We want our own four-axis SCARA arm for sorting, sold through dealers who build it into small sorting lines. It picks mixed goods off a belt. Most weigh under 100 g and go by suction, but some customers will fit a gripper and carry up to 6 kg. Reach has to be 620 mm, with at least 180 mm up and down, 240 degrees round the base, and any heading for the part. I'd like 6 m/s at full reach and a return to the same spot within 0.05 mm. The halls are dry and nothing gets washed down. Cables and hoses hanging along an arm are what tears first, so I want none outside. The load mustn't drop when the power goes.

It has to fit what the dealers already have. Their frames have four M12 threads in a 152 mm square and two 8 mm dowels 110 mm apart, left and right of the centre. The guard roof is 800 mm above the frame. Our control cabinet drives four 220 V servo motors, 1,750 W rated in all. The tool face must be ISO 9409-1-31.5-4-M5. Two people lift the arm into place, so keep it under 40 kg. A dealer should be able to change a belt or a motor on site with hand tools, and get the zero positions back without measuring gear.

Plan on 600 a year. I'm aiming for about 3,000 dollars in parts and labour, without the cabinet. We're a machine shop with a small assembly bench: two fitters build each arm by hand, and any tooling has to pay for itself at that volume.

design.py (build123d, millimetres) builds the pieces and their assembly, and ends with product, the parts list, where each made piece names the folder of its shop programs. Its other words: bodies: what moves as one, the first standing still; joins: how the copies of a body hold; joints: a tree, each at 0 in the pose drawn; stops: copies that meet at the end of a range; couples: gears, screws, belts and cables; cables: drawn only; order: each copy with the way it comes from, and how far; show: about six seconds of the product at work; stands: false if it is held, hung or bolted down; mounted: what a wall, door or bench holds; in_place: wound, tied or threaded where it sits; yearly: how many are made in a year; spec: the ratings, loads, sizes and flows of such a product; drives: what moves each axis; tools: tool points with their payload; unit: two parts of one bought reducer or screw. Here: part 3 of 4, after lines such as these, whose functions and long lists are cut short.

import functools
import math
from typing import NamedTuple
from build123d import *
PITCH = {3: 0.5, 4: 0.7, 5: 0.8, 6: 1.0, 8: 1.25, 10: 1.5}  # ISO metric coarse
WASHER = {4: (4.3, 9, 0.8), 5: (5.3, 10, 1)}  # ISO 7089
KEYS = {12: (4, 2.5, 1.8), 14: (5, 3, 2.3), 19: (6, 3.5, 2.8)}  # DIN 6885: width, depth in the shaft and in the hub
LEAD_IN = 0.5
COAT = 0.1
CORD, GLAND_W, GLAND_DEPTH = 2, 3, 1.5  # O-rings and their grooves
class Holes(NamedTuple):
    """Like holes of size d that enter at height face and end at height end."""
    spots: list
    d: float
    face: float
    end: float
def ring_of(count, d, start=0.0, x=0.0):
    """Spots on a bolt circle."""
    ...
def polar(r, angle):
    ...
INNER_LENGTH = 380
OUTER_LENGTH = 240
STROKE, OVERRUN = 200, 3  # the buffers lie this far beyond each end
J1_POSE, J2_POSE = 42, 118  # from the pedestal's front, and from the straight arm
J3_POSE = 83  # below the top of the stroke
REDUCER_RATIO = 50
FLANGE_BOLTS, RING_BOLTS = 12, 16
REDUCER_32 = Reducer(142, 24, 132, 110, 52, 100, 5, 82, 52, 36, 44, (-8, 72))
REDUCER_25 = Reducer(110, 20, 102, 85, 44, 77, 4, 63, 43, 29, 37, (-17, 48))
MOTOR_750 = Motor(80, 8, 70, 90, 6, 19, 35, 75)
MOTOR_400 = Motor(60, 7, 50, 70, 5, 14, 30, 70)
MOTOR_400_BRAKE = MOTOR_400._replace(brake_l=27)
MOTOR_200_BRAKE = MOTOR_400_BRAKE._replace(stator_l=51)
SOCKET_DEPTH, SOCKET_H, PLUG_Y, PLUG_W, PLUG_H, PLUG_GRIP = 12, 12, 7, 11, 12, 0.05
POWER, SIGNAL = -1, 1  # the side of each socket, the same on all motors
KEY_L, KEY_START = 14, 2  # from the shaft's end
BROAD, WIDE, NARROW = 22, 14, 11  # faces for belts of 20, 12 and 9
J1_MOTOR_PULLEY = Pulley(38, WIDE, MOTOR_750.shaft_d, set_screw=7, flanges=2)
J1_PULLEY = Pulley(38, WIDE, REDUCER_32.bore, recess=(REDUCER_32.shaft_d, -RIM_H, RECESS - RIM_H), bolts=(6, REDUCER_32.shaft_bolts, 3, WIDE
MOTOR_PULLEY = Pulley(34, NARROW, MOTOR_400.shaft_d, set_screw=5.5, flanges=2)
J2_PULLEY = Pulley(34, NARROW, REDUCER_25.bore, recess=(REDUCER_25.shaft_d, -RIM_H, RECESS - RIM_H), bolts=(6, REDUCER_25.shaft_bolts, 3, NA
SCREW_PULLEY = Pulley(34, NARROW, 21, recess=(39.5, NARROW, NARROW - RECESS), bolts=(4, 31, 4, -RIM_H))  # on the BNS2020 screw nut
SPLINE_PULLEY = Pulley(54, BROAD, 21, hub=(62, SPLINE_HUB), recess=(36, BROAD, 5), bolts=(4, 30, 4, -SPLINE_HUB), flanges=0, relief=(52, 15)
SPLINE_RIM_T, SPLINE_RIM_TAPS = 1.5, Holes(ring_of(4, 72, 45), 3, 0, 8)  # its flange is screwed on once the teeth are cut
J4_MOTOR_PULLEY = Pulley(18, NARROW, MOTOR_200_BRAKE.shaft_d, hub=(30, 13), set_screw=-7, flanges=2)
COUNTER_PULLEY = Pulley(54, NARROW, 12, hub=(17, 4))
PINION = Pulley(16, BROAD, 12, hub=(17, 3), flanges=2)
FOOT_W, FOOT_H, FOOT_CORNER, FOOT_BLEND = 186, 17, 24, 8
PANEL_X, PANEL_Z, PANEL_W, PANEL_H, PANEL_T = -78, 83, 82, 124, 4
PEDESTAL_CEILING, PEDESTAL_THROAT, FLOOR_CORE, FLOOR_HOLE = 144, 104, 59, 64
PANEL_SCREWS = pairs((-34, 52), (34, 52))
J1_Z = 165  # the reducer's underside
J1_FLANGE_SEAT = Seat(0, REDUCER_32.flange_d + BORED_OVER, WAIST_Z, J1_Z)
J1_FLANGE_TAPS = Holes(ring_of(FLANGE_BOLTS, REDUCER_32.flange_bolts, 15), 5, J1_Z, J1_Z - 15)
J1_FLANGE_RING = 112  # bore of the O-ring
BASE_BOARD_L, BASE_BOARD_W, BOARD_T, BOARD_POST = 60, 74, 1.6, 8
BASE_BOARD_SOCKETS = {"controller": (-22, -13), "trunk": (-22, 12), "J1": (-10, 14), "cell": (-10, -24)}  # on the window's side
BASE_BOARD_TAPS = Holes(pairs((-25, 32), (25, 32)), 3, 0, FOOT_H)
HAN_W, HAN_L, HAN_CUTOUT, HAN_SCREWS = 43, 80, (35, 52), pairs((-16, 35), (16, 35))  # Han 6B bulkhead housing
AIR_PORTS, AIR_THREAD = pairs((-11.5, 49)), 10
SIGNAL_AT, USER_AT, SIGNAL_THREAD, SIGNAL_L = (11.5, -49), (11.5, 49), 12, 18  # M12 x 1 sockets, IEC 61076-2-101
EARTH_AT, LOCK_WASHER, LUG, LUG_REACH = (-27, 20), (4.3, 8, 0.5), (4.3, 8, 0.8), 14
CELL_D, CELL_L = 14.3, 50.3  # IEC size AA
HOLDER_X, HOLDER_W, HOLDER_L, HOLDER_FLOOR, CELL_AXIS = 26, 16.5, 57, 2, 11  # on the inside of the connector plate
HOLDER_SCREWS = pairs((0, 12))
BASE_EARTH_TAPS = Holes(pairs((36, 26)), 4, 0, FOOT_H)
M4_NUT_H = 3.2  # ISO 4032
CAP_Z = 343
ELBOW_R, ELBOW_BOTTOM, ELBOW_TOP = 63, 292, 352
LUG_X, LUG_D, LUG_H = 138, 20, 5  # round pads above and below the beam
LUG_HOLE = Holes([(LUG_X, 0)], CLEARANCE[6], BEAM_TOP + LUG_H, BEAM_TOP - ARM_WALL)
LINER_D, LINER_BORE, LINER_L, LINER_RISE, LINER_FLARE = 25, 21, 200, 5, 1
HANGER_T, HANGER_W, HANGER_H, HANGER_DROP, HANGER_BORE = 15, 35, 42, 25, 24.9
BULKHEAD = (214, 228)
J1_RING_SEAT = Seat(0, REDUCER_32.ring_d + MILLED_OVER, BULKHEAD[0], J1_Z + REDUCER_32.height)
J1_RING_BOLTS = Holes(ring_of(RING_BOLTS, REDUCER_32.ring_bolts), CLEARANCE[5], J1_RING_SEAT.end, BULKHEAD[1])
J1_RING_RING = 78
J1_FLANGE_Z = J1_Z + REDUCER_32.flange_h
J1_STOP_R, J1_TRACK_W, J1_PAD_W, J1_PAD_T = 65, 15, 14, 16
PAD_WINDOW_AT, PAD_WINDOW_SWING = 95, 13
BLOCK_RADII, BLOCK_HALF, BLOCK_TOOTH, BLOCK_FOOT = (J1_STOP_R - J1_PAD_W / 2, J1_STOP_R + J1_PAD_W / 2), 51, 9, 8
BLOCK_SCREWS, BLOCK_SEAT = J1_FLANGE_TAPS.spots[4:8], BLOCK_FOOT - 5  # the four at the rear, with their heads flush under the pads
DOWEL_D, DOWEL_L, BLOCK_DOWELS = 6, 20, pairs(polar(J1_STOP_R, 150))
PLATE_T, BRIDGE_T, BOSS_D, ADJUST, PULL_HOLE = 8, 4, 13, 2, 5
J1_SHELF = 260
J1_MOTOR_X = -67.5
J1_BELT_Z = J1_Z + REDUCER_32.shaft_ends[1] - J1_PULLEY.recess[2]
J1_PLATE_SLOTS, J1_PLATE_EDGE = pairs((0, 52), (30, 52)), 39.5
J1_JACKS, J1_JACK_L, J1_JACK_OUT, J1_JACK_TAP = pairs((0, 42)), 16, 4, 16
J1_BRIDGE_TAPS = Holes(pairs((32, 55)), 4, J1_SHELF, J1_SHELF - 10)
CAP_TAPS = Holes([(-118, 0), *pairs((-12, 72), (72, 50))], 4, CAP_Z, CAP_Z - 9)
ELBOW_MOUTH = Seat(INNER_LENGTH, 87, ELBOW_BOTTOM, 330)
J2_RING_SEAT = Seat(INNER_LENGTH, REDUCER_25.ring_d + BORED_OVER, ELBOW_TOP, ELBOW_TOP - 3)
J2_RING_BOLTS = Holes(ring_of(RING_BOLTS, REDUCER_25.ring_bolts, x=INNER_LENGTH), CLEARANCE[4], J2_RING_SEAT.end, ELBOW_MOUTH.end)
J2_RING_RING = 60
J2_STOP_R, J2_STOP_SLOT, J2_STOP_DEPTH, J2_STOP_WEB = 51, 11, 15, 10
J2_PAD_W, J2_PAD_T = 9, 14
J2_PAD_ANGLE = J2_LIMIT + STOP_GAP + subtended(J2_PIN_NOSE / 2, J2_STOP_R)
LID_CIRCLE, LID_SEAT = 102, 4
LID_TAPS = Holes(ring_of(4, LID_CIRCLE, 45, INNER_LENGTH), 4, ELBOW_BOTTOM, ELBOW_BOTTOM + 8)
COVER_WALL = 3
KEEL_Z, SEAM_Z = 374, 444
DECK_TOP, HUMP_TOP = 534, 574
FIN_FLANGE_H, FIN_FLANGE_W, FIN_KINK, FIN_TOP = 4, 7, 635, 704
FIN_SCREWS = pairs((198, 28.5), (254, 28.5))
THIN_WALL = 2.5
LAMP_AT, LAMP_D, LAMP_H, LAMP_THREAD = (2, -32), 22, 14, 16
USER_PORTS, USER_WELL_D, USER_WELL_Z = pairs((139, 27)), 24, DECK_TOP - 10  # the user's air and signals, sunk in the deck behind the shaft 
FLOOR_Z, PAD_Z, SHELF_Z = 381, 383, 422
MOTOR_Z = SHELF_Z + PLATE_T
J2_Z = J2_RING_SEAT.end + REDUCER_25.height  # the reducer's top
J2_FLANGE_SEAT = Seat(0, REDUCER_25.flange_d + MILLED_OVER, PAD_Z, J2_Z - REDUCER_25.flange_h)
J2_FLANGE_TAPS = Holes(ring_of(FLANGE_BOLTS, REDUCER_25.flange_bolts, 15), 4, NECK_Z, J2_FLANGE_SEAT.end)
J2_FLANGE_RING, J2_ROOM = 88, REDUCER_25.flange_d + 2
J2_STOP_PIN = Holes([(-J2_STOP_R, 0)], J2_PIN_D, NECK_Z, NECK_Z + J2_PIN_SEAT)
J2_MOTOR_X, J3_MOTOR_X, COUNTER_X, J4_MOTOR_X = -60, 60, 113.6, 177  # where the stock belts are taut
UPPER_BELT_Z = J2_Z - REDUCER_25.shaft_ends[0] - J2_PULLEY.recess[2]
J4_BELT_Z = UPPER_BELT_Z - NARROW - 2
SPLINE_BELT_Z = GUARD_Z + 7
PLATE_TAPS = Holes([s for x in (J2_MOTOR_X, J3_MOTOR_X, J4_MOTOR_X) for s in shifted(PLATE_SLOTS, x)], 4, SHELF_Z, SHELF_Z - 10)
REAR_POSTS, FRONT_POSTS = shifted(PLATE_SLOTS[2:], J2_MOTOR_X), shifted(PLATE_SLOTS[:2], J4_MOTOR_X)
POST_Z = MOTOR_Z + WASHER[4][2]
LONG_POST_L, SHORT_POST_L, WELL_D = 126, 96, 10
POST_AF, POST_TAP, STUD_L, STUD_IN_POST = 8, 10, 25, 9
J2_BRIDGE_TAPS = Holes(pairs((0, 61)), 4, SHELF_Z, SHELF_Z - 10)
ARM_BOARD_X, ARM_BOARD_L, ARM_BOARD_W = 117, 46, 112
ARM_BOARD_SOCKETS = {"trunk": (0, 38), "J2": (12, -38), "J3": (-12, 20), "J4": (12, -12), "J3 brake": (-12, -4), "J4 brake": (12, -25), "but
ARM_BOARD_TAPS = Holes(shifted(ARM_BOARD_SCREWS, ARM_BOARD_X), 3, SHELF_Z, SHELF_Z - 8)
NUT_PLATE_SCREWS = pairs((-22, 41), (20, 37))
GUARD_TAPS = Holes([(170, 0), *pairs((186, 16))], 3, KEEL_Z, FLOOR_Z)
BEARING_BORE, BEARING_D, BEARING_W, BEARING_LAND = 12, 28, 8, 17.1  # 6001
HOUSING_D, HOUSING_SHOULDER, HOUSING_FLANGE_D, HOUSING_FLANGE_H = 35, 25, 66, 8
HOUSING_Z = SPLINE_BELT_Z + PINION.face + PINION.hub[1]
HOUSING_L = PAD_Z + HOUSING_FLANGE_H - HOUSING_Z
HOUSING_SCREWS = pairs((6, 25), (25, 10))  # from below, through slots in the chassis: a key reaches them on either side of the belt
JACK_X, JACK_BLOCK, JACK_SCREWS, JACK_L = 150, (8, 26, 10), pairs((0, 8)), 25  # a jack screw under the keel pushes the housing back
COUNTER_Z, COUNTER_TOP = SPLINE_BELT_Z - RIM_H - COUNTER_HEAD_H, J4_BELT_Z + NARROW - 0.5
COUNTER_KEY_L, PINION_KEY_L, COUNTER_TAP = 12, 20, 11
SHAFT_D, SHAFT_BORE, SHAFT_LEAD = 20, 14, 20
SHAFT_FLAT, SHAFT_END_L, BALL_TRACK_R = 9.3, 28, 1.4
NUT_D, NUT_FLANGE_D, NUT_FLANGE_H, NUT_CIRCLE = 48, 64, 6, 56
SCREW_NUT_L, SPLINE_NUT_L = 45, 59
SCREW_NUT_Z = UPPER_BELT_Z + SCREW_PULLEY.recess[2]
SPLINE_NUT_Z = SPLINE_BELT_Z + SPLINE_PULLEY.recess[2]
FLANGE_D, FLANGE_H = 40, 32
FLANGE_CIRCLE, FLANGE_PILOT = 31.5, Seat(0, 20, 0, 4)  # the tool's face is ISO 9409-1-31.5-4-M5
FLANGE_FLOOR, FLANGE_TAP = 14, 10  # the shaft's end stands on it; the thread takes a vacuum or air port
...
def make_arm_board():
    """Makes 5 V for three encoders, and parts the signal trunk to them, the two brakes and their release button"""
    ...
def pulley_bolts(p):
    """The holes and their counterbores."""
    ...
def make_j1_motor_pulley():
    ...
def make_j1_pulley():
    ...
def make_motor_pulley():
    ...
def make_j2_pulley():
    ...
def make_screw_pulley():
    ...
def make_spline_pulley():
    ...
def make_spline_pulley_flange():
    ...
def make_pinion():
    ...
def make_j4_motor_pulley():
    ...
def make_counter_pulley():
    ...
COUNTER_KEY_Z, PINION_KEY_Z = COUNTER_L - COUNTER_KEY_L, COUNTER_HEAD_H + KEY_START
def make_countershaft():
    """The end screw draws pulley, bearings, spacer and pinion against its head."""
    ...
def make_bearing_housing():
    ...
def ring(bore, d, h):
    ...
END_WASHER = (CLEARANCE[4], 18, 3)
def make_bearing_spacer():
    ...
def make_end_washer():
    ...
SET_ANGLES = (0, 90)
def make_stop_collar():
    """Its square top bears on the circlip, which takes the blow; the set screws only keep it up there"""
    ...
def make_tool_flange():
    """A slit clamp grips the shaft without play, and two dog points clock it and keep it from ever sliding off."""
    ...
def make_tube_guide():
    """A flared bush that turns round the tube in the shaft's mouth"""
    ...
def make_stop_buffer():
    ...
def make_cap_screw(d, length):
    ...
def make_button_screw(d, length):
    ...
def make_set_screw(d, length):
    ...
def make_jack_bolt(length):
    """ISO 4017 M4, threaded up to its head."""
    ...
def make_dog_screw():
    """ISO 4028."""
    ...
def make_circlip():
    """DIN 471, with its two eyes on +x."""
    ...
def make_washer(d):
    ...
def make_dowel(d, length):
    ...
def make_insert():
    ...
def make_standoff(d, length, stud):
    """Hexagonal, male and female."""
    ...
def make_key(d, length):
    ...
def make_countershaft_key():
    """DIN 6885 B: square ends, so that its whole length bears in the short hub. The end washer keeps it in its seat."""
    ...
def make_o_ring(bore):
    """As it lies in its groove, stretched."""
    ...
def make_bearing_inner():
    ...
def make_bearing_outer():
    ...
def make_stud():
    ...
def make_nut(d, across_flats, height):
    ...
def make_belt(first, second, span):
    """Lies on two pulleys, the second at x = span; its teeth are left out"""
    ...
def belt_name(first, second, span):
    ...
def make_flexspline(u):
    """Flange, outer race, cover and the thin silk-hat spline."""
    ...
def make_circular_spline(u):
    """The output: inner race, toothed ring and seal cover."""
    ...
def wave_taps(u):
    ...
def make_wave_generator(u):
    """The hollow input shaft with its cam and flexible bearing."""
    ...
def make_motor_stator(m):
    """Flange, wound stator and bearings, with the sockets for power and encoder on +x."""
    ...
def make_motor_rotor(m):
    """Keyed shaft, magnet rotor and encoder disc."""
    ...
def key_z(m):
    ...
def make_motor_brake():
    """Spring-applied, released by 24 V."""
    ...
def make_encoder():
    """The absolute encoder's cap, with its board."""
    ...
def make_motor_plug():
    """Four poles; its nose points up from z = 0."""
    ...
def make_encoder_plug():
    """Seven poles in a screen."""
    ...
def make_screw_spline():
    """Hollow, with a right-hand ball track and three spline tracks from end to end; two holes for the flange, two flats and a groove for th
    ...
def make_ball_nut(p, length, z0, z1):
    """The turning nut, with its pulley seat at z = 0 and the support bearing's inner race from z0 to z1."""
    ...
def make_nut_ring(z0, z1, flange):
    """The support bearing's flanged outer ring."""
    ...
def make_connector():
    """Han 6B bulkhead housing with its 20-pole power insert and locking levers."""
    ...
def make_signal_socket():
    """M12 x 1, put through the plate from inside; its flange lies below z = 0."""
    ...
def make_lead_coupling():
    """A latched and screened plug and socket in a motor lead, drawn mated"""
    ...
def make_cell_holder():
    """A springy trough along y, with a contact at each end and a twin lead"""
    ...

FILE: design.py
def make_backup_cell():
    r = CELL_D / 2
    with BuildPart() as cell:
        turned([(0, 0), (r, 0), (r, CELL_L - 1.2), (2.5, CELL_L - 1.2), (2.5, CELL_L), (0, CELL_L)])
    return cell.part


def make_window_plug():
    """An oblong blanking grommet, as it lies bent into the window over the J1 pads"""
    with BuildPart() as plug:
        arc_slot(0, J1_STOP_R, J1_TRACK_W + 0.4, 0, PAD_WINDOW_SWING, -8, 0, Mode.ADD)
        arc_slot(0, J1_STOP_R, J1_TRACK_W + 3, 0, PAD_WINDOW_SWING, 0, 2, Mode.ADD)
        arc_slot(0, J1_STOP_R, J1_TRACK_W - 4, 0, PAD_WINDOW_SWING, -6, 2)
    return plug.part


def make_lock_washer():
    return ring(*LOCK_WASHER)


def make_earth_lug():
    """A ring terminal, with its barrel toward +y."""
    bore, d, h = LUG
    with BuildPart() as lug:
        posts(CENTRE, d, 0, h)
        block(-2, 2, 0, LUG_REACH, 0, h)
        block(-2, 2, LUG_REACH - 7, LUG_REACH, -3, h)
        bores(CENTRE, bore, 0, h)
    return lug.part


def make_floor_plug():
    """Squeezed into the bored hole in the pedestal's floor"""
    r = FLOOR_HOLE / 2
    with BuildPart() as plug:
        turned([(0, -10), (r - 1, -10), (r + 0.3, -8), (r + 0.3, 0), (r + 2, 0), (r + 2, 2), (r - 3, 2), (r - 3, -7), (0, -7)])
    return plug.part


def make_air_fitting():
    """Push-in bulkhead fitting for 4 mm tube, M10 x 1."""
    with BuildPart() as fitting:
        hexagon(14, 5)
        turned([(0, -12), (AIR_THREAD / 2, -12), (AIR_THREAD / 2, 0), (6, 0), (6, 15), (4.5, 15), (4.5, 16), (6.5, 16), (6.5, 18), (0, 18)])
        bores(CENTRE, THIN_LEAD_D + 0.1, -12, 18)
    return fitting.part


def make_release_button():
    with BuildPart() as button:
        posts(CENTRE, LAMP_D, 0, 3)
        posts(CENTRE, LAMP_D - 4, 3, LAMP_H)
        fillet(rim_at(button, LAMP_H), 6)
        posts(CENTRE, LAMP_THREAD, -22, 0)
    return button.part


BARB_Z = -STEM_L - NIPPLE_L
STEM_PROFILE = [(0, BARB_Z - BARB_L), (NIPPLE_R - 0.3, BARB_Z - BARB_L), (NIPPLE_R + BARB, BARB_Z), (NIPPLE_R, BARB_Z), (NIPPLE_R, -STEM_L), (STEM_D / 2 - LEAD_IN, -STEM_L),
                (STEM_D / 2, LEAD_IN - STEM_L), (STEM_D / 2, FLANGE_PILOT.end), (FLANGE_TAP / 2, FLANGE_PILOT.end), (FLANGE_TAP / 2, FLANGE_FLOOR), (0, FLANGE_FLOOR)]


def make_cup_holder():
    """M10 stem with a push-in port above, which swivels so that J4 doesn't wring the tube, and a barbed nipple below."""
    with BuildPart() as holder:
        turned(STEM_PROFILE)
        with BuildSketch(Plane.XY.offset(FLANGE_PILOT.end)):
            RegularPolygon(7, 6, major_radius=False)
        extrude(amount=-FLANGE_PILOT.end - 5)
        bores(CENTRE, THIN_LEAD_D + 0.1, BARB_Z - BARB_L, FLANGE_FLOOR)
    return holder.part


def make_suction_cup():
    """The sorting tool: 61 N at -60 kPa, and half of that sideways. With a safety factor of 2 it carries 0.14 kg at full speed (104 m/s2) and 0.5 kg at half speed (26 m/s2).
    Heavier work takes a gripper on the flange's bolt circle, fed from the user ports."""
    neck, throat = NIPPLE_R - 0.2, NIPPLE_R + BARB + 0.1
    with BuildPart() as cup:
        turned([(neck, 0), (7, 0), (7, -4), (CUP_D / 2, 1.2 - CUP_H), (CUP_D / 2, -CUP_H), (CUP_D / 2 - 2, -CUP_H), (throat, -6.5), (throat, -NIPPLE_L), (neck, -NIPPLE_L)])
    return cup.part


def make_cable_tie():
    loop = [(0, 0, BUNDLE_R - 0.4), (BUNDLE_R + TIE_T - 0.2, TIE_NECK / 2 - 0.2, 0.3)]
    with BuildPart() as tie:
        extrude(plan(loop, -TIE_BAND / 2, -1.1), amount=TIE_BAND, dir=(0, 0, 1))
        block(BUNDLE_R + TIE_T + 1, BUNDLE_R + TIE_T + 5, -3, 3, -3, 3)
        extrude(plan(loop, -TIE_BAND / 2), amount=TIE_BAND, dir=(0, 0, 1), mode=Mode.SUBTRACT)
    return tie.part


# ================================================================ where things stand
BASE = Rot(0, 0, -90)
INNER = BASE * Rot(0, 0, J1_POSE)
OUTER = INNER * Pos(INNER_LENGTH, 0, 0) * Rot(0, 0, J2_POSE)
QUILL = OUTER * Pos(OUTER_LENGTH, 0, 0)
PANEL = BASE * PANEL_PLANE.location
FLIP = Rot(180, 0, 0)
BACK = Rot(0, 0, 180)
SIDEWAYS = Rot(0, 90, 0)
QUARTER = Rot(0, 0, 90)


def at(frame, spots, z, turn=Location()):
    return [frame * Pos(x, y, z) * turn for x, y in spots]


J1_MOTOR = INNER * Pos(J1_MOTOR_X, 0, J1_SHELF + PLATE_T)
J2_MOTOR = OUTER * Pos(J2_MOTOR_X, 0, MOTOR_Z)
J3_MOTOR = OUTER * Pos(J3_MOTOR_X, 0, MOTOR_Z) * BACK
J4_MOTOR = OUTER * Pos(J4_MOTOR_X, 0, MOTOR_Z) * BACK
MOTORS = [(J1_MOTOR, MOTOR_750), (J2_MOTOR, MOTOR_400), (J3_MOTOR, MOTOR_400_BRAKE), (J4_MOTOR, MOTOR_200_BRAKE)]
J1_UNIT = Pos(0, 0, J1_Z)
J2_UNIT = Pos(0, 0, J2_Z) * FLIP
ELBOW = INNER * Pos(INNER_LENGTH, 0, 0)
COUNTER = OUTER * Pos(COUNTER_X, 0, 0)
J1_DRIVER = J1_MOTOR * Pos(0, 0, J1_BELT_Z + WIDE - J1_SHELF - PLATE_T) * FLIP
DRIVERS = [motor * Pos(0, 0, UPPER_BELT_Z + NARROW - MOTOR_Z) * FLIP for motor in (J2_MOTOR, J3_MOTOR)]
J4_DRIVER = J4_MOTOR * Pos(0, 0, J4_BELT_Z + NARROW - MOTOR_Z) * FLIP
J1_SLEEVE_Z, J2_SLEEVE_Z = J1_SHELF + BRIDGE_T, SHELF_Z + BRIDGE_T
TIES = [BASE * Pos(BASE_TIE_X, 0, FOOT_H), INNER * Pos(ARM_TIE_X, 0, J1_SLEEVE_Z), OUTER * QUARTER * Pos(ARM_TIE_X, 0, J2_SLEEVE_Z)]
BUNDLES = [TIES[0] * Pos(-BUNDLE_R, 0, TIE_Z), *[tie * Pos(TIE_T + BUNDLE_R, 0, TIE_Z) * BACK for tie in TIES[1:]]]
COUPLINGS = at(PANEL, COUPLING_SPOTS, -PIGTAIL - COUPLING[2] / 2, FLIP * QUARTER)
HOLDER = PANEL * Pos(HOLDER_X, 0, 0) * FLIP
SOCKETS = [*at(PANEL, [SIGNAL_AT, USER_AT], 0), OUTER * Pos(*USER_PORTS[1], USER_WELL_Z - COVER_WALL)]
LINER = INNER * HANGER * LINER_AXIS
JACK = OUTER * Pos(JACK_X, 0, KEEL_Z - JACK_BLOCK[2])
SCREW_RACE, SPLINE_RACE = (6, 38), (11, 49)  # the support bearings, from each nut's pulley end
PLATE_SCREWS = [spot for spot in PLATE_TAPS.spots if spot not in REAR_POSTS + FRONT_POSTS]
J1_FLANGE_SCREWS = [spot for spot in J1_FLANGE_TAPS.spots if spot not in BLOCK_SCREWS]
BOARD_Z = FOOT_H + BOARD_POST
EARTHS = [PANEL * Pos(*EARTH_AT, 0) * BACK, *at(BASE, BASE_EARTH_TAPS.spots, FOOT_H, QUARTER * FLIP), *at(INNER, J1_EARTHS, J1_SLEEVE_Z, QUARTER * FLIP),
          *at(OUTER, J2_EARTHS, J2_SLEEVE_Z, QUARTER * FLIP)]  # z points into the metal
LUGS = [earth * Pos(0, 0, -LOCK_WASHER[2] - LUG[2]) for earth in EARTHS]
LONG_POSTS = at(OUTER, REAR_POSTS, POST_Z)
SHORT_POSTS = at(OUTER, FRONT_POSTS, POST_Z) + at(QUILL, [TUBE_POST], MOTOR_Z)
TUBE_PLATE = SHORT_POSTS[2] * Pos(0, 0, SHORT_POST_L) * Rot(0, 0, math.degrees(math.atan2(TUBE_AT[1] - TUBE_POST[1], TUBE_AT[0] - TUBE_POST[0])))
FITTINGS = [*at(PANEL, AIR_PORTS, PANEL_T), TUBE_PLATE * Pos(TUBE_PLATE_L, 0, TUBE_PLATE_T), OUTER * Pos(*USER_PORTS[0], USER_WELL_Z)]
J3_BRAKE = J3_MOTOR * Pos(0, 0, MOTOR_400_BRAKE.stator_l) * BACK
J4_BRAKE = J4_MOTOR * Pos(0, 0, MOTOR_200_BRAKE.stator_l) * QUARTER


def on_key(place, p, length):
    """A set screw whose tip bears on the pulley's key."""
    width, depth, _ = KEYS[p.bore]
    return place * Pos(p.bore / 2 - depth + width + length, 0, p.set_screw) * SIDEWAYS


def bolted(frame, z, p):
    """The screws in a pulley's counterbores."""
    sunk = pulley_bolts(p)[1]
    return at(frame, sunk.spots, z + sunk.end, Location() if sunk.face > 0 else FLIP)


def both_ways(frame, angle, z, height):
    """A stop's two pads, that far to each side of the frame's rear; the second lies upside down."""
    return [frame * Rot(0, 0, 180 + angle) * Pos(0, 0, z), frame * Rot(0, 0, 180 - angle) * Pos(0, 0, z + height) * FLIP]


def ring_z(seat):
    return seat.end + way_of(seat) * (GLAND_DEPTH - CORD / 2)


def plug_place(k, way):
    place, m = MOTORS[k]
    return place * Pos((m.square + SOCKET_DEPTH) / 2, way * PLUG_Y, m.stator_l - SOCKET_H)


if __name__ == "__main__":
    motor_plate_piece, motor_pulley, tie_plate, cable_tie = make_motor_plate(), make_motor_pulley(), make_tie_plate(), make_cable_tie()
    encoder, buffer, fitting, insert = make_encoder(), make_stop_buffer(), make_air_fitting(), make_insert()
    plug, encoder_plug, coupling = make_motor_plug(), make_encoder_plug(), make_lead_coupling()
    j1_pad, j2_pad, dog_screw = make_j1_stop_pad(), make_j2_stop_pad(), make_dog_screw()
    socket, socket_nut = make_signal_socket(), make_nut(SIGNAL_THREAD, 15, 3)
    bearing_inner, bearing_outer = make_bearing_inner(), make_bearing_outer()
    board_post, long_post, short_post, stud = make_standoff(3, BOARD_POST, 6), make_long_post(), make_short_post(), make_stud()
    lock_washer, lug, fitting_nut, brake = make_lock_washer(), make_earth_lug(), make_nut(AIR_THREAD, 14, 3), make_motor_brake()
    bearings = [COUNTER * Pos(0, 0, z) for z in (HOUSING_Z, HOUSING_Z + HOUSING_L - BEARING_W)]
    assembly = Compound(children=[
        BASE * make_pedestal(),  # Pedestal-1
        BASE * Pos(0, 0, FOOT_H) * make_floor_plug(),  # Floor plug-1
        *[p * board_post for p in at(BASE, BASE_BOARD_TAPS.spots, FOOT_H)],  # Board post
        BASE * Pos(0, 0, BOARD_Z) * make_battery_board(),  # Battery board-1
        *[p * make_cap_screw(3, 6) for p in at(BASE, BASE_BOARD_TAPS.spots, BOARD_Z + BOARD_T)],  # Battery board screw
        PANEL * make_connector_plate(),  # Connector plate-1
        *[p * make_button_screw(4, 10) for p in at(PANEL, PANEL_SCREWS, PANEL_T)],  # Connector plate screw
        PANEL * Pos(0, 0, PANEL_T) * make_connector(),  # Connector-1
        *[p * make_cap_screw(4, 8) for p in at(PANEL, HAN_SCREWS, PANEL_T + 4)],  # Connector screw
        SOCKETS[0] * make_signal_socket(),  # Signal socket-1
        *[p * socket for p in SOCKETS[1:]],  # User socket
        *[p * Pos(0, 0, t) * socket_nut for p, t in zip(SOCKETS, (PANEL_T, PANEL_T, COVER_WALL))],  # Socket nut
        HOLDER * make_cell_holder(),  # Cell holder-1
        *[p * make_button_screw(3, 6) for p in at(HOLDER, HOLDER_SCREWS, HOLDER_FLOOR)],  # Cell holder screw
        HOLDER * Pos(0, CELL_L / 2, CELL_AXIS) * Rot(90, 0, 0) * make_backup_cell(),  # Backup cell-1
        *[p * coupling for p in COUPLINGS],  # Lead coupling
        *[p * fitting for p in FITTINGS],  # Air fitting
        *[p * Pos(0, 0, -t - 3) * fitting_nut for p, t in zip(FITTINGS, (PANEL_T, PANEL_T, TUBE_PLATE_T, COVER_WALL))],  # Fitting nut
        PANEL * Pos(*EARTH_AT, PANEL_T) * make_button_screw(4, 10),  # Earth screw-1
        *[p * Pos(0, 0, -LOCK_WASHER[2]) * lock_washer for p in EARTHS],  # Earth lock washer
        *[p * lug for p in LUGS],  # Earth lug
        LUGS[0] * Pos(0, 0, -M4_NUT_H) * make_nut(4, 7, M4_NUT_H),  # Earth nut-1
        *[p * FLIP * make_cap_screw(4, 10) for p in LUGS[1:3]],  # Pedestal earth screw
        *[p * FLIP * make_cap_screw(4, 6) for p in LUGS[3:]],  # Link earth screw
        BASE * Pos(0, 0, ring_z(J1_FLANGE_SEAT)) * make_o_ring(J1_FLANGE_RING),  # J1 flange seal-1
        BASE * J1_UNIT * make_flexspline(REDUCER_32),  # J1 flexspline-1
        INNER * J1_UNIT * make_circular_spline(REDUCER_32),  # J1 circular spline-1
        INNER * J1_UNIT * make_wave_generator(REDUCER_32),  # J1 wave generator-1
        *[p * make_cap_screw(5, 35) for p in at(BASE, J1_FLANGE_SCREWS, J1_FLANGE_Z)],  # J1 flange screw
        BASE * QUARTER * Pos(0, 0, J1_FLANGE_Z) * make_j1_stop_block(),  # J1 stop block-1
        *[p * make_cap_screw(5, 40) for p in at(BASE, BLOCK_SCREWS, J1_FLANGE_Z + BLOCK_SEAT)],  # Stop block screw
        *[p * make_dowel(DOWEL_D, DOWEL_L) for p in at(BASE, BLOCK_DOWELS, J1_FLANGE_Z + BLOCK_FOOT - DOWEL_L)],  # Stop block dowel
        *[p * j1_pad for p in both_ways(BASE, BLOCK_TOOTH, J1_FLANGE_Z + BLOCK_FOOT, J1_PAD_T)],  # J1 stop pad
        INNER * make_inner_arm(),  # Inner arm-1
        INNER * Pos(0, 0, BULKHEAD[1] + 2) * Rot(0, 0, PAD_WINDOW_AT) * make_window_plug(),  # Window plug-1
        INNER * HANGER * make_liner_hanger(),  # Liner hanger-1
        LINER * Pos(0, 0, -HANGER_T / 2) * make_harness_liner(),  # Harness liner-1
        INNER * Pos(LUG_X, 0, LUG_HOLE.face) * make_button_screw(6, 25),  # Lug screw-1
        *[p * j2_pad for p in both_ways(ELBOW, J2_PAD_ANGLE, ELBOW_TOP - J2_STOP_DEPTH, J2_PAD_T)],  # J2 stop pad
        INNER * Pos(0, 0, ring_z(J1_RING_SEAT)) * make_o_ring(J1_RING_RING),  # J1 output seal-1
        *[p * make_cap_screw(5, 20) for p in at(INNER, J1_RING_BOLTS.spots, BULKHEAD[1])],  # J1 output screw
        INNER * Pos(0, 0, J1_BELT_Z) * make_j1_pulley(),  # J1 pulley-1
        *[p * make_cap_screw(3, 16) for p in bolted(INNER, J1_BELT_Z, J1_PULLEY)],  # J1 pulley screw
        INNER * Pos(0, 0, J1_BELT_Z) * make_belt(J1_PULLEY, J1_MOTOR_PULLEY, J1_MOTOR_X),  # J1 belt-1
        J1_MOTOR * Pos(0, 0, -PLATE_T) * make_j1_motor_plate(),  # J1 motor plate-1
        *[p * make_jack_bolt(J1_JACK_L) for p in at(J1_MOTOR * Pos(0, 0, -PLATE_T) * J1_JACK_PLANE.location, J1_JACKS, J1_JACK_OUT)],  # J1 jack bolt
        *[p * make_washer(5) for p in at(J1_MOTOR, J1_PLATE_SLOTS, 0)],  # J1 plate washer
        *[p * make_cap_screw(5, 18) for p in at(J1_MOTOR, J1_PLATE_SLOTS, WASHER[5][2])],  # J1 plate screw
        J1_MOTOR * make_motor_stator(MOTOR_750),  # J1 stator-1
        J1_MOTOR * make_motor_rotor(MOTOR_750),  # J1 rotor-1
        J1_MOTOR * Pos(0, 0, MOTOR_750.stator_l) * encoder,  # J1 encoder-1
        *[p * make_cap_screw(6, 16) for p in at(J1_MOTOR, motor_taps(MOTOR_750).spots, MOTOR_750.flange_h)],  # J1 motor screw
        J1_MOTOR * Pos(0, 0, key_z(MOTOR_750)) * make_key(MOTOR_750.shaft_d, KEY_L),  # J1 key-1
        J1_DRIVER * make_j1_motor_pulley(),  # J1 motor pulley-1
        INNER * Pos(0, 0, J1_SHELF) * make_j1_bridge(),  # J1 bridge-1
        INNER * Pos(0, 0, J1_SLEEVE_Z) * make_j1_sleeve(),  # J1 sleeve-1
        INNER * make_shoulder_cap(),  # Shoulder cap-1
        *[p * make_button_screw(4, 10) for p in at(INNER, CAP_TAPS.spots, CAP_Z + COVER_WALL)],  # Shoulder cap screw
        ELBOW * Pos(0, 0, ELBOW_BOTTOM) * make_elbow_lid(),  # Elbow lid-1
        *[p * make_cap_screw(4, 10) for p in at(INNER, LID_TAPS.spots, ELBOW_BOTTOM - LID_SEAT, FLIP)],  # Elbow lid screw
        ELBOW * Pos(0, 0, ring_z(J2_RING_SEAT)) * make_o_ring(J2_RING_RING),  # J2 output seal-1
        *[p * make_cap_screw(4, 30) for p in at(INNER, J2_RING_BOLTS.spots, ELBOW_MOUTH.end, FLIP)],  # J2 output screw
        OUTER * make_chassis(),  # Chassis-1
        OUTER * Pos(*J2_STOP_PIN.spots[0], J2_STOP_PIN.end) * FLIP * make_j2_stop_pin(),  # J2 stop pin-1
        OUTER * Pos(0, 0, J2_FLANGE_SEAT.end + GLAND_DEPTH - CORD / 2) * make_o_ring(J2_FLANGE_RING),  # J2 flange seal-1
        OUTER * J2_UNIT * make_flexspline(REDUCER_25),  # J2 flexspline-1
        ELBOW * J2_UNIT * make_circular_spline(REDUCER_25),  # J2 circular spline-1
        OUTER * J2_UNIT * make_wave_generator(REDUCER_25),  # J2 wave generator-1
        *[p * make_cap_screw(4, 30) for p in at(OUTER, J2_FLANGE_TAPS.spots, J2_Z)],  # J2 flange screw
        OUTER * Pos(0, 0, UPPER_BELT_Z) * make_j2_pulley(),  # J2 pulley-1
        *[p * make_cap_screw(3, 12) for p in bolted(OUTER, UPPER_BELT_Z, J2_PULLEY)],  # J2 pulley screw
        OUTER * Pos(0, 0, UPPER_BELT_Z) * make_belt(J2_PULLEY, MOTOR_PULLEY, J2_MOTOR_X),  # J2 belt-1
        OUTER * Pos(0, 0, SHELF_Z) * make_j2_bridge(),  # J2 bridge-1
        OUTER * Pos(0, 0, J2_SLEEVE_Z) * make_j2_sleeve(),  # J2 sleeve-1
        *[p * make_cap_screw(4, 10) for p in at(INNER, J1_BRIDGE_TAPS.spots, J1_SLEEVE_Z) + at(OUTER, J2_BRIDGE_TAPS.spots, J2_SLEEVE_Z)],  # Bridge screw
        *[p * make_cap_screw(4, 8) for frame, z in ((INNER, J1_SLEEVE_Z), (OUTER, J2_SLEEVE_Z)) for p in at(frame, SLEEVE_SCREWS, z + SLEEVE_FLANGE_H)],  # Sleeve screw
        *[p * make_cap_screw(4, 10) for tie in TIES for p in at(tie, TIE_HOLES, TIE_T)],  # Tie screw
        *[p * tie_plate for p in TIES],  # Tie plate
        *[p * cable_tie for p in BUNDLES],  # Cable tie
        *[p * Pos(0, 0, -PLATE_T) * motor_plate_piece for p, _ in MOTORS[1:]],  # Motor plate
        *[p * make_washer(4) for p in at(OUTER, PLATE_TAPS.spots, MOTOR_Z)],  # Plate washer
        *[p * make_cap_screw(4, 16) for p in at(OUTER, PLATE_SCREWS, POST_Z)],  # Plate screw
        *[p * make_cap_screw(5, 14) for place, m in MOTORS[1:] for p in at(place, motor_taps(m).spots, m.flange_h)],  # Motor screw
        *[p * Pos(0, 0, key_z(m)) * make_key(m.shaft_d, KEY_L) for p, m in MOTORS[1:]],  # Motor key
        *[p * motor_pulley for p in DRIVERS],  # Motor pulley
        *[p * make_set_screw(4, 6) for p in (on_key(J1_DRIVER, J1_MOTOR_PULLEY, 6), *[on_key(p, MOTOR_PULLEY, 6) for p in DRIVERS], on_key(J4_DRIVER, J4_MOTOR_PULLEY, 6))],  # Pulley set screw
        *[plug_place(k, POWER) * plug for k in range(4)],  # Motor plug
        *[plug_place(k, SIGNAL) * encoder_plug for k in range(4)],  # Encoder plug
        J2_MOTOR * make_motor_stator(MOTOR_400),  # J2 stator-1
        J2_MOTOR * make_motor_rotor(MOTOR_400),  # J2 rotor-1
        J2_MOTOR * Pos(0, 0, MOTOR_400.stator_l) * encoder,  # J2 encoder-1
        J3_MOTOR * make_motor_stator(MOTOR_400_BRAKE),  # J3 stator-1
        J3_MOTOR * make_motor_rotor(MOTOR_400_BRAKE),  # J3 rotor-1
        J3_BRAKE * brake,  # J3 brake-1
        J3_MOTOR * Pos(0, 0, MOTOR_400_BRAKE.stator_l + MOTOR_400_BRAKE.brake_l) * encoder,  # J3 encoder-1
        OUTER * Pos(J3_MOTOR_X, 0, UPPER_BELT_Z) * make_belt(MOTOR_PULLEY, SCREW_PULLEY, OUTER_LENGTH - J3_MOTOR_X),  # J3 belt-1
        J4_MOTOR * make_motor_stator(MOTOR_200_BRAKE),  # J4 stator-1
        J4_MOTOR * make_motor_rotor(MOTOR_200_BRAKE),  # J4 rotor-1
        J4_BRAKE * brake,  # J4 brake-1
        J4_MOTOR * Pos(0, 0, MOTOR_200_BRAKE.stator_l + MOTOR_200_BRAKE.brake_l) * encoder,  # J4 encoder-1
        J4_DRIVER * make_j4_motor_pulley(),  # J4 motor pulley-1
        COUNTER * Pos(0, 0, J4_BELT_Z) * make_belt(COUNTER_PULLEY, J4_MOTOR_PULLEY, J4_MOTOR_X - COUNTER_X),  # J4 motor belt-1

        COUNTER * Pos(0, 0, HOUSING_Z) * make_bearing_housing(),  # Bearing housing-1
        *[p * make_washer(4) for p in at(COUNTER, HOUSING_SCREWS, KEEL_Z, FLIP)],  # Housing washer
        *[p * make_cap_screw(4, 16) for p in at(COUNTER, HOUSING_SCREWS, KEEL_Z - WASHER[4][2], FLIP)],  # Housing screw
        JACK * make_jack_block(),  # Jack block-1
        *[p * make_cap_screw(4, 16) for p in at(JACK, JACK_SCREWS, 0, FLIP)],  # Jack block screw
        COUNTER * Pos(HOUSING_D / 2 + JACK_L, 0, KEEL_Z - JACK_BLOCK[2] / 2) * SIDEWAYS * make_jack_bolt(JACK_L),  # Jack screw-1
        *[p * bearing_outer for p in bearings],  # Bearing outer ring
        *[p * bearing_inner for p in bearings],  # Bearing inner ring
        COUNTER * Pos(0, 0, HOUSING_Z + BEARING_W) * make_bearing_spacer(),  # Bearing spacer-1
        COUNTER * Pos(0, 0, COUNTER_Z) * make_countershaft(),  # Countershaft-1
        COUNTER * Pos(0, 0, COUNTER_Z + PINION_KEY_Z) * make_key(BEARING_BORE, PINION_KEY_L),  # Pinion key-1
        COUNTER * Pos(0, 0, SPLINE_BELT_Z + PINION.face) * FLIP * make_pinion(),  # Pinion-1
        COUNTER * Pos(0, 0, COUNTER_Z + COUNTER_KEY_Z) * make_countershaft_key(),  # Countershaft key-1
        COUNTER * Pos(0, 0, J4_BELT_Z) * make_counter_pulley(),  # Counter pulley-1
        COUNTER * Pos(0, 0, J4_BELT_Z + NARROW) * make_end_washer(),  # End washer-1
        COUNTER * Pos(0, 0, J4_BELT_Z + NARROW + END_WASHER[2]) * make_cap_screw(4, 12),  # End screw-1
        COUNTER * Pos(0, 0, SPLINE_BELT_Z) * make_belt(PINION, SPLINE_PULLEY, OUTER_LENGTH - COUNTER_X),  # J4 spline belt-1
        QUILL * Pos(0, 0, SPLINE_NUT_Z) * make_nut_ring(*SPLINE_RACE, KEEL_Z - NUT_FLANGE_H - SPLINE_NUT_Z),  # Spline nut ring-1
        QUILL * Pos(0, 0, SPLINE_NUT_Z) * make_ball_nut(SPLINE_PULLEY, SPLINE_NUT_L, *SPLINE_RACE),  # Spline nut-1
        QUILL * Pos(0, 0, SPLINE_BELT_Z) * make_spline_pulley(),  # Spline pulley-1
        QUILL * Pos(0, 0, SPLINE_BELT_Z - SPLINE_RIM_T) * make_spline_pulley_flange(),  # Spline pulley flange-1
        *[p * make_button_screw(3, 8) for p in at(QUILL, SPLINE_RIM_TAPS.spots, SPLINE_BELT_Z - SPLINE_RIM_T, FLIP)],  # Pulley flange screw
        QUILL * Pos(0, 0, SHELF_Z) * make_nut_plate(),  # Nut plate-1
        *[p * make_cap_screw(4, 16) for p in at(QUILL, NUT_PLATE_SCREWS[1:], MOTOR_Z)],  # Nut plate screw
        QUILL * Pos(0, 0, SCREW_NUT_Z) * make_nut_ring(*SCREW_RACE, MOTOR_Z - SCREW_NUT_Z),  # Screw nut ring-1
        QUILL * Pos(0, 0, SCREW_NUT_Z) * make_ball_nut(SCREW_PULLEY, SCREW_NUT_L, *SCREW_RACE),  # Screw nut-1
        QUILL * Pos(0, 0, UPPER_BELT_Z) * make_screw_pulley(),  # Screw pulley-1
        *[p * make_cap_screw(4, 14) for p in at(QUILL, NUT_PLATE_RING.spots, KEEL_Z - NUT_FLANGE_H, FLIP) + at(QUILL, NUT_PLATE_RING.spots, MOTOR_Z + NUT_FLANGE_H)],  # Nut ring screw
        *[p * make_cap_screw(4, 10) for p in bolted(QUILL, SPLINE_BELT_Z, SPLINE_PULLEY) + bolted(QUILL, UPPER_BELT_Z, SCREW_PULLEY)],  # Nut pulley screw
        QUILL * Pos(0, 0, SHAFT_Z) * make_screw_spline(),  # Shaft-1
        QUILL * Pos(0, 0, COLLAR_Z) * make_stop_collar(),  # Stop collar-1
        QUILL * Pos(0, 0, COLLAR_Z + COLLAR_H) * make_circlip(),  # Circlip-1
        QUILL * Pos(0, 0, SHAFT_TOP) * make_tube_guide(),  # Tube guide-1
        *[QUILL * Pos(0, 0, z) * buffer for z in (COLLAR_Z - BUFFER_H, TOOL_Z + FLANGE_H)],  # Stop buffer
        QUILL * Pos(0, 0, TOOL_Z) * make_tool_flange(),  # Tool flange-1
        *[QUILL * Rot(0, 0, a) * Pos(SHAFT_FLAT + 6, 0, COLLAR_Z + COLLAR_H / 2) * SIDEWAYS * make_set_screw(5, 6) for a in SET_ANGLES],  # Collar set screw
        *[QUILL * Rot(0, 0, a) * Pos(SHAFT_D / 2 + DOG_SCREW_L - DOG_POINT[1], 0, TOOL_Z + DOG_SCREW_Z) * SIDEWAYS * dog_screw for a in DOG_ANGLES],  # Flange set screw
        QUILL * Pos(CLAMP_X, CLAMP_SEAT, TOOL_Z + CLAMP_Z) * Rot(90, 0, 0) * make_cap_screw(CLAMP_SCREW, 14),  # Flange clamp screw-1
        QUILL * Pos(0, 0, TOOL_Z) * make_cup_holder(),  # Cup holder-1
        QUILL * Pos(0, 0, TOOL_Z - STEM_L) * make_suction_cup(),  # Suction cup-1
        OUTER * Pos(ARM_BOARD_X, 0, SHELF_Z) * make_arm_board(),  # Arm board-1
        *[p * make_cap_screw(3, 8) for p in at(OUTER, ARM_BOARD_TAPS.spots, SHELF_Z + BOARD_T)],  # Arm board screw
        OUTER * Pos(0, 0, -COAT) * make_belt_guard(),  # Belt guard-1
        *[p * make_cap_screw(3, 8) for p in at(OUTER, GUARD_TAPS.spots, KEEL_Z - COAT - THIN_WALL, FLIP)],  # Guard screw
        *[p * Pos(0, 0, STUD_IN_POST) * stud for p in LONG_POSTS + SHORT_POSTS],  # Stud
        *[p * long_post for p in LONG_POSTS],  # Long post
        *[p * short_post for p in SHORT_POSTS],  # Short post
        TUBE_PLATE * make_tube_plate(),  # Tube plate-1
        TUBE_PLATE * Pos(0, 0, TUBE_PLATE_T) * make_button_screw(4, 10),  # Tube plate screw-1
        OUTER * make_arm_cover(),  # Arm cover-1
        *[p * make_button_screw(4, 10) for spots, z in COVER_WELLS for p in at(OUTER, spots, z + COVER_WALL)],  # Cover screw
        *[p * insert for p in at(OUTER, FIN_SCREWS, DECK_TOP)],  # Insert
        OUTER * Pos(*LAMP_AT, HUMP_TOP) * make_release_button(),  # Release button-1
        OUTER * Pos(*LAMP_AT, HUMP_TOP - COVER_WALL - 3) * make_nut(LAMP_THREAD, 19, 3),  # Button nut-1
        OUTER * make_shaft_cap(),  # Shaft cap-1
        *[p * make_button_screw(3, 8) for p in at(OUTER, FIN_SCREWS, DECK_TOP + FIN_FLANGE_H)],  # Shaft cap screw
    ])


# ================================================================ the product
UP, DOWN, AHEAD, ASTERN = (0, 0, 1), (0, 0, -1), (1, 0, 0), (-1, 0, 0)
BLACK, RED, EARTH, AIR = "#1e1f21 paint", "#dc1f26 plastic", "#b8c81e rubber", "#1c46c8 plastic"


def point(frame, *xyz):
    return [round(v, 3) for v in (frame * Pos(*xyz)).position]


def toward(frame, way):
    return [round(v, 5) for v in ((frame * Pos(*way)).position - frame.position).normalized()]


def copies(name, last, first=1):
    return [f"{name}-{k}" for k in range(first, last + 1)]


def made(name, material, finish):
    return {name: {"folder": name.lower().replace(" ", "_"), "material": material, "finish": finish}}


def standard(size, *names):
    return {name: {"bought": size} for name in names}


def unit(name, bought, finish, grams, threads=(), **more):
    return {name: {"bought": bought, "finish": finish, "grams": grams, **({"threads": list(threads)} if threads else {}), **more}}


def threads(holes, male=False, pitch=None):
    return [{"male": male, "d": holes.d, "pitch": pitch or PITCH[holes.d], "from": [x, y, holes.face], "to": [x, y, holes.end]} for x, y in holes.spots]


def standoff(name, d, length, stud, grams):
    return unit(name, f"hexagon standoff M{d} x {length}, male and female", "zinc steel", grams, threads(Holes(CENTRE, d, 0, -stud), True) + threads(Holes(CENTRE, d, length, length - 2 * d)))


def reducer(joint, u, size, grams, more=""):
    name = f"hollow strain wave reducer, size {size}, {REDUCER_RATIO}:1, with crossed roller bearing and seals{more}"
    return {**unit(f"{joint} flexspline", name, "steel", grams[0]),
            **unit(f"{joint} circular spline", name, "steel", grams[1], threads(Holes(ring_of(RING_BOLTS, u.ring_bolts), u.bolt, u.height, u.height - 13))),
            **unit(f"{joint} wave generator", name, "steel", grams[2], threads(wave_taps(u)))}


def servo(joint, rating, stator, rotor, brake=0):
    name = f"AC servo motor 220 V {rating}, 3000 rpm rated and 6000 at most, with 23-bit absolute encoder" + (" and 24 V 7 W power-off brake" if brake else "")
    return {**unit(f"{joint} stator", name, "black paint", stator), **unit(f"{joint} rotor", name, "steel", rotor), **unit(f"{joint} encoder", name, "black plastic", 70),
            **(unit(f"{joint} brake", name, "aluminium", brake) if brake else {})}


def belt(name, first, second, span, grams, grade=""):
    return unit(name, grade + belt_name(first, second, span), "black rubber", grams, material="rubber CR")


def stock_pulley(name, p, grams):
    tip = p.bore / 2 + KEYS[p.bore][2]
    rim = p.hub[0] / 2 if p.hub else p.r
    tap = [{"male": False, "d": 4, "pitch": PITCH[4], "from": [rim, 0, p.set_screw], "to": [tip, 0, p.set_screw]}] if p.set_screw else []
    return unit(name, f"hobbed timing pulley HTD {p.teeth}-5M-{p.face - 2} with two flanges, bore {p.bore} with keyway", "aluminium", grams, tap, material=ALU)


def hinge(name, on, moves, frame, z, **more):
    return {"name": name, "type": "hinge", "on": on, "moves": moves, "at": point(frame, 0, 0, z), "axis": UP, **more}


def put(names, way=UP, travel=60, frame=BASE):
    return {"put": [names] if isinstance(names, str) else names, "from": toward(frame, way), "travel": travel}


def first(*names):
    return {"put": list(names)}


def looped(name):
    """A slack belt is bent over its pulley's flange by hand."""
    return {"put": [name], "in_place": "threaded"}


def slid(names, frame, *moves):
    """From its place outward."""
    return {"put": [names], "path": [[round(v, 3) for v in (frame * Pos(*move)).position - frame.position] for move in moves]}


def earth_stack(k, *moves):
    names = [f"Earth {name}-{k + 1}" for name in ("lock washer", "lug")]
    return [slid(name, BASE, *moves) if moves else put(name, DOWN, 180, EARTHS[k]) for name in names]


def plug_in(k):
    aside = [15 * v for v in toward(MOTORS[k][0], AHEAD)]
    return {"put": [f"Motor plug-{k + 1}", f"Encoder plug-{k + 1}"], "path": [[0, 0, -9], aside, [0, 0, 140]]}


def motor_group(joint, k, plate, screws, key, wheel, *more):
    """A motor on its plate, with key, pulley and set screw."""
    parts = [f"{joint} {part}-1" for part in ("stator", "rotor", "encoder", *(["brake"] if MOTORS[k][1].brake_l else []))]
    return {"group": f"{joint} drive", "steps": [first(plate), put(parts), put(screws, travel=100), put(key, AHEAD, 10, MOTORS[k][0]), put(wheel, DOWN), put(f"Pulley set screw-{k + 1}", AHEAD, 30, MOTORS[k][0]), *more]}


def lead(d, finish, *stretches):
    """A cable along stretches of (body, frame, stop, ...). A stop is a point and a direction, or a bare point that the cable passes smoothly."""
    stops = [(body, frame, *(stop if len(stop) == 2 else (stop, None))) for body, frame, *run in stretches for stop in run]
    spots = [Vector(point(frame, *p)) for _, frame, p, _ in stops]
    legs = [(b - a).normalized() for a, b in zip(spots, spots[1:])]
    ways = [toward(frame, way) if way else toward(Location(), legs[k - 1] + legs[k]) for k, (_, frame, _, way) in enumerate(stops)]
    return {"d": d, "finish": finish, "through": [[body, point(frame, *p), way] for (body, frame, p, _), way in zip(stops, ways)]}


def to_plug(k, way):
    return ("inner arm" if k == 0 else "outer arm"), plug_place(k, way), ((0, 0, -PLUG_H), UP)


def to_brake(place):
    return "outer arm", place, ((MOTOR_400.square / 2 + 5, 0, 8), UP)


def at_lug(k, way):
    """way: 1 leaves its barrel, -1 arrives."""
    return (*["pedestal"] * 3, *["inner arm"] * 2, "outer arm")[k], LUGS[k], ((0, LUG_REACH, -1.5), (0, way, 0))


def in_bundle(body, frame, name, *stations):
    """That lead of the bundle; a station is x, z, the heading from upright, and the twist."""
    places = [Pos(x, 0, z) * Rot(0, heading, 0) * Rot(0, 0, twist) * Pos(*PLACES[name]) for x, z, heading, twist in stations]
    return body, frame, *[(tuple(p.position), toward(p, UP)) for p in places]


def stretch(start, end, steps):
    """Stations at even steps along a straight run."""
    return [tuple(a + (b - a) * k / steps for a, b in zip(start, end)) for k in range(steps + 1)]


def hairpin(loop_z, tie_z, twist=0):
    """Over the top and down to a tie; it takes none of the joint's twist."""
    bend = [(LOOP_R - polar(LOOP_R, angle)[0], loop_z + polar(LOOP_R, angle)[1], angle, twist) for angle in (45, 90, 135, 180)]
    return [*bend, (2 * LOOP_R, tie_z, 180, twist)]


def in_liner(along, twist):
    x, _, z = (HANGER * LINER_AXIS * Pos(0, 0, along)).position
    return x, z, 90 - LINER_RISE, twist


def through_j1(name):
    """Laid straight at J1 = 0. The 300 mm from the pedestal's tie up to the hairpin take all the twist: 450 degrees a metre at either end of the range."""
    tie, mouth = FOOT_H + TIE_Z, J1_SLEEVE_Z - J1_SLEEVE[2]
    twist = J1_POSE * (mouth - tie) / (J1_LOOP_Z - tie)
    return [in_bundle("pedestal", BASE, name, (BASE_TIE_X - BUNDLE_R, tie, 0, 0), (0, mouth, 0, twist)),
            in_bundle("inner arm", INNER, name, *stretch((0, mouth, 0, twist - J1_POSE), (0, J1_LOOP_Z, 0, 0), 2)[1:], *hairpin(J1_LOOP_Z, J1_SLEEVE_Z + TIE_Z))]


def through_j2(name):
    """Laid straight at J2 = 0. The 260 mm along the liner and the 190 up the sleeve take the twist, bends not counted: 320 degrees a metre."""
    mouth, twist = J2_SLEEVE_Z - J2_SLEEVE[2], J2_POSE * 260 / 450
    bend = INNER_LENGTH - ELBOW_BEND_R + polar(ELBOW_BEND_R, 45)[0], mouth - polar(ELBOW_BEND_R, 45)[1], 45, twist
    rise = stretch((0, mouth, 0, twist - J2_POSE - 90), (0, J2_LOOP_Z, 0, -90), 3)
    return [in_bundle("inner arm", INNER, name, *stretch(in_liner(-52, 0), in_liner(208, twist), 4), bend, (INNER_LENGTH, mouth, 0, twist)),
            in_bundle("outer arm", OUTER * QUARTER, name, *rise[1:], *hairpin(J2_LOOP_Z, J2_SLEEVE_Z + TIE_Z, -90))]


def through_arm(name):
    return through_j1(name) + through_j2(name)


def from_connector(x, y):
    return "pedestal", PANEL, ((x, y, -9), DOWN)


def at_back(body, place, way):
    """Behind a socket or an air fitting; way: DOWN leaves it, UP arrives."""
    return body, place, ((0, 0, -12), way)


def at_coupling(k, end):
    return "pedestal", COUPLINGS[k], ((0, 0, end * COUPLING[2] / 2), UP)


def on_board(socket, way=UP):
    return "pedestal", BASE, ((*BASE_BOARD_SOCKETS[socket], BOARD_Z + PIN_Z), way)


def on_arm_board(socket, way=UP):
    return "outer arm", OUTER * Pos(ARM_BOARD_X, 0, 0), ((*ARM_BOARD_SOCKETS[socket], SHELF_Z + PIN_Z), way)


def below(name):
    return "pedestal", BASE, *IN_PEDESTAL[name]


def within(name):
    return "inner arm", INNER, *IN_SHOULDER[name]


def over(name):
    return "outer arm", OUTER, *UNDER_COVER[name]


ALU, CAST, PLASTIC, ACETAL, RUBBER, URETHANE = "aluminium 6061-T6", "aluminium A356", "PC-ABS", "acetal (POM)", "rubber NBR", "rubber"
STEEL, BAR, PLATE, SHEET = "steel C45", "free-cutting steel 11SMnPb30", "mild steel S235", "steel DC01"
SCREW_SPLINE = "ball screw-spline BNS2020 with rotary nuts, 20 mm lead"
J3_STOPS = [J3_POSE - STROKE - OVERRUN, J3_POSE + OVERRUN]
J4_RATIO = COUNTER_PULLEY.teeth / J4_MOTOR_PULLEY.teeth * SPLINE_PULLEY.teeth / PINION.teeth
PIN_Z = BOARD_T + 2  # where a lead meets the pins of its header
LOOP_R, ELBOW_BEND_R = (ARM_TIE_X + TIE_T + BUNDLE_R) / 2, 30
LINER_FEED = polar(-241, LINER_RISE)  # the liner is let down through the shoulder, and slid this far into the beam
# Round the vacuum tube in the bundle: the motor leads on one side, the signals on the other, and an earth wire between them at each end.
LAY = {"J1": LEAD_D, "J4": LEAD_D, "J3": LEAD_D, "J2": LEAD_D, "J1 earth": EARTH_D, "user air": THIN_LEAD_D, "J1 encoder": THIN_LEAD_D, "trunk": LEAD_D, "user": LEAD_D, "J2 earth": EARTH_D}
PLACES = {"vacuum": (0, 0), **{name: polar(LAY_R, 360 * (sum(list(LAY.values())[:k]) + d / 2) / sum(LAY.values())) for k, (name, d) in enumerate(LAY.items())}}
# Where the leads run outside the bundle. In the pedestal, each that ends on the connector plate has a bight that lets the plate come 180 mm off its seat;
# under the cover, each that ends on the cover has one that lets it be lifted right off.
IN_PEDESTAL = {
    "J1": [(-15, 9, 95), (16, 12, 121), (52, 7, 113), (58, 25, 89), (27, 56, 60), (16, 41, 40), (25, 8, 46)],
    "J2": [(17, 14, 83), (32, 16, 84), (48, 19, 78), (57, 26, 64), (52, 44, 36), (21, 60, 21), (-8, 47, 31)],
    "J3": [(17, -12, 115), (30, -2, 125), (34, 17, 126), (25, 34, 115), (-17, 49, 74), (-20, 38, 49), (0, 21, 43)],
    "J4": [(-4, -3, 80), (20, 25, 124), (36, 42, 119), (37, 50, 91), (5, 56, 54), (0, 36, 42), (17, 12, 50)],
    "controller": [(-41, -18, 38), (8, -56, 81), (22, -52, 104), (21, -32, 113), (8, -15, 102), (-19, -12, 47)],
    "cell": [(-54, -27, 35), (-21, -47, 38), (16, -57, 83), (22, -35, 106), (9, -10, 96), (-9, -23, 40)],
    "J1 encoder": [(-7, 13, 39), (20, 0, 65)],
    "trunk": [(-17, 10, 42), (17, -9, 58)],
    "user": [(-49, -12, 132), (22, -22, 140), (44, -37, 115), (33, -53, 81), (3, -56, 49), (-6, -32, 38), (13, -5, 46)],
    "vacuum": [(-47, 10, 135), (-6, -9, 139), (32, -33, 128), (36, -50, 101), (8, -56, 61), (-17, -33, 46), (-3, 0, 54)],
    "user air": [(-48, 15, 44), (-8, 28, 108), (12, 43, 112), (21, 55, 93), (-5, 53, 51), (-17, 25, 38), (-3, -5, 46)],
    "plate earth": [(-51, 23, 61), (-52, 33, 71), (-73, 28, 82)],
    "pedestal earth": [(-52, 16, 106), (9, 45, 141), (39, 32, 140), (40, 13, 119), (-6, 18, 88), (-2, 30, 67), (57, 29, 48), (63, 26, 28)],
    "J1 earth": [(62, -26, 28), (59, -23, 42), (20, -6, 58)],
}
IN_SHOULDER = {
    "J1": [(42, 2, 314), (39, -16, 283), (14, -22, 277)],
    "J1 encoder": [(56, -19, 301), (41, -21, 288), (2, 12, 289)],
    "J1 earth": [(69, -6, 307), (64, -23, 280)],
    "J2 earth": [(60, 35, 287), (44, 29, 347), (36, 6, 349)],
}
UNDER_COVER = {
    "J2": [(-17, 34, 460), (-23, 7, 455)],
    "J3": [(9, 44, 463), (19, 33, 454), (24, 16, 458)],
    "J4": [(9, 42, 476), (38, 36, 454), (93, 32, 436), (123, 19, 435), (137, 10, 444)],
    "trunk": [(5, 55, 475), (20, 53, 462), (108, 39, 443)],
    "user": [(28, 65, 462), (63, 69, 453), (95, 59, 449), (114, 38, 446), (118, -33, 434), (126, -51, 441), (134, -55, 457)],
    "vacuum": [(12, 47, 473), (82, 36, 459), (151, 37, 462), (203, 32, 480)],
    "user air": [(-5, 48, 448), (15, 44, 437), (67, 45, 462), (93, 55, 458), (129, 58, 436), (146, 46, 436), (151, 33, 451)],
    "J2 earth": [(17, 48, 463), (26, 11, 441), (22, -35, 430)],
    "J2 encoder": [(115, -38, 447), (44, -35, 452), (14, -24, 451), (-16, -1, 458)],
    "J3 encoder": [(102, 8, 444), (88, -31, 448), (58, -42, 443), (29, -27, 448)],
    "J4 encoder": [(130, -12, 432)],
    "J3 brake": [(96, 0, 492)],
    "J4 brake": [(136, -29, 445), (172, -35, 475)],
    "button": [(94, -33, 457), (41, -33, 492), (-22, -35, 488), (-41, -52, 466), (-32, -66, 452), (-9, -72, 454), (9, -64, 477), (3, -37, 529), (2, -33, 542)],
}
TUBE_R = math.hypot(*TUBE_AT) / 2
TUBE_TURN = SHAFT_TOP + J3_POSE / 2 - 2  # at the top of the stroke the tube's bend begins in the guide

product = {
    "name": "Atomrobot ST620 SCARA robot with suction tool",
    "yearly": 600,
    "pieces": {
        **made("Pedestal", CAST, BLACK), **made("Inner arm", CAST, BLACK), **made("Chassis", CAST, BLACK), **made("Elbow lid", ALU, BLACK),
        **made("Shoulder cap", PLASTIC, RED), **made("Arm cover", PLASTIC, RED), **made("Belt guard", PLASTIC, RED), **made("Shaft cap", PLASTIC, "#1e1f21 plastic"),
        **made("Connector plate", PLATE, "zinc steel"), **made("J1 bridge", PLATE, "zinc steel"), **made("J2 bridge", PLATE, "zinc steel"), **made("Tie plate", SHEET, "zinc steel"),
        **made("Tube plate", SHEET, "zinc steel"), **made("Spline pulley flange", SHEET, "zinc steel"), **made("Tube guide", ACETAL, "white plastic"),
        **made("J1 stop block", STEEL, "blackened steel"), **made("Long post", BAR, "zinc steel"), **made("Short post", BAR, "zinc steel"),
        **made("J1 motor plate", ALU, "aluminium"), **made("Motor plate", ALU, "aluminium"), **made("Nut plate", ALU, "aluminium"), **made("Bearing housing", ALU, "aluminium"),
        **made("J1 pulley", ALU, "aluminium"), **made("J2 pulley", ALU, "aluminium"),
        **made("Screw pulley", ALU, "aluminium"), **made("Spline pulley", ALU, "aluminium"), **made("Counter pulley", ALU, "aluminium"),
        **made("Countershaft", STEEL, "blackened steel"), **made("Bearing spacer", STEEL, "blackened steel"), **made("End washer", SHEET, "zinc steel"),
        **made("Stop collar", STEEL, "blackened steel"), **made("Tool flange", ALU, "aluminium"),
        **made("Stop buffer", RUBBER, "black rubber"), **made("J1 stop pad", URETHANE, "black rubber"), **made("J2 stop pad", URETHANE, "black rubber"),
        **made("J2 stop pin", "structural steel S355", "blackened steel"), **made("Jack block", STEEL, "blackened steel"),
        **made("Harness liner", ACETAL, "white plastic"), **made("Liner hanger", ALU, "aluminium"),
        **made("J1 sleeve", ACETAL, "white plastic"), **made("J2 sleeve", ACETAL, "white plastic"),
        **made("Battery board", "FR4", "green plastic"), **made("Arm board", "FR4", "green plastic"),
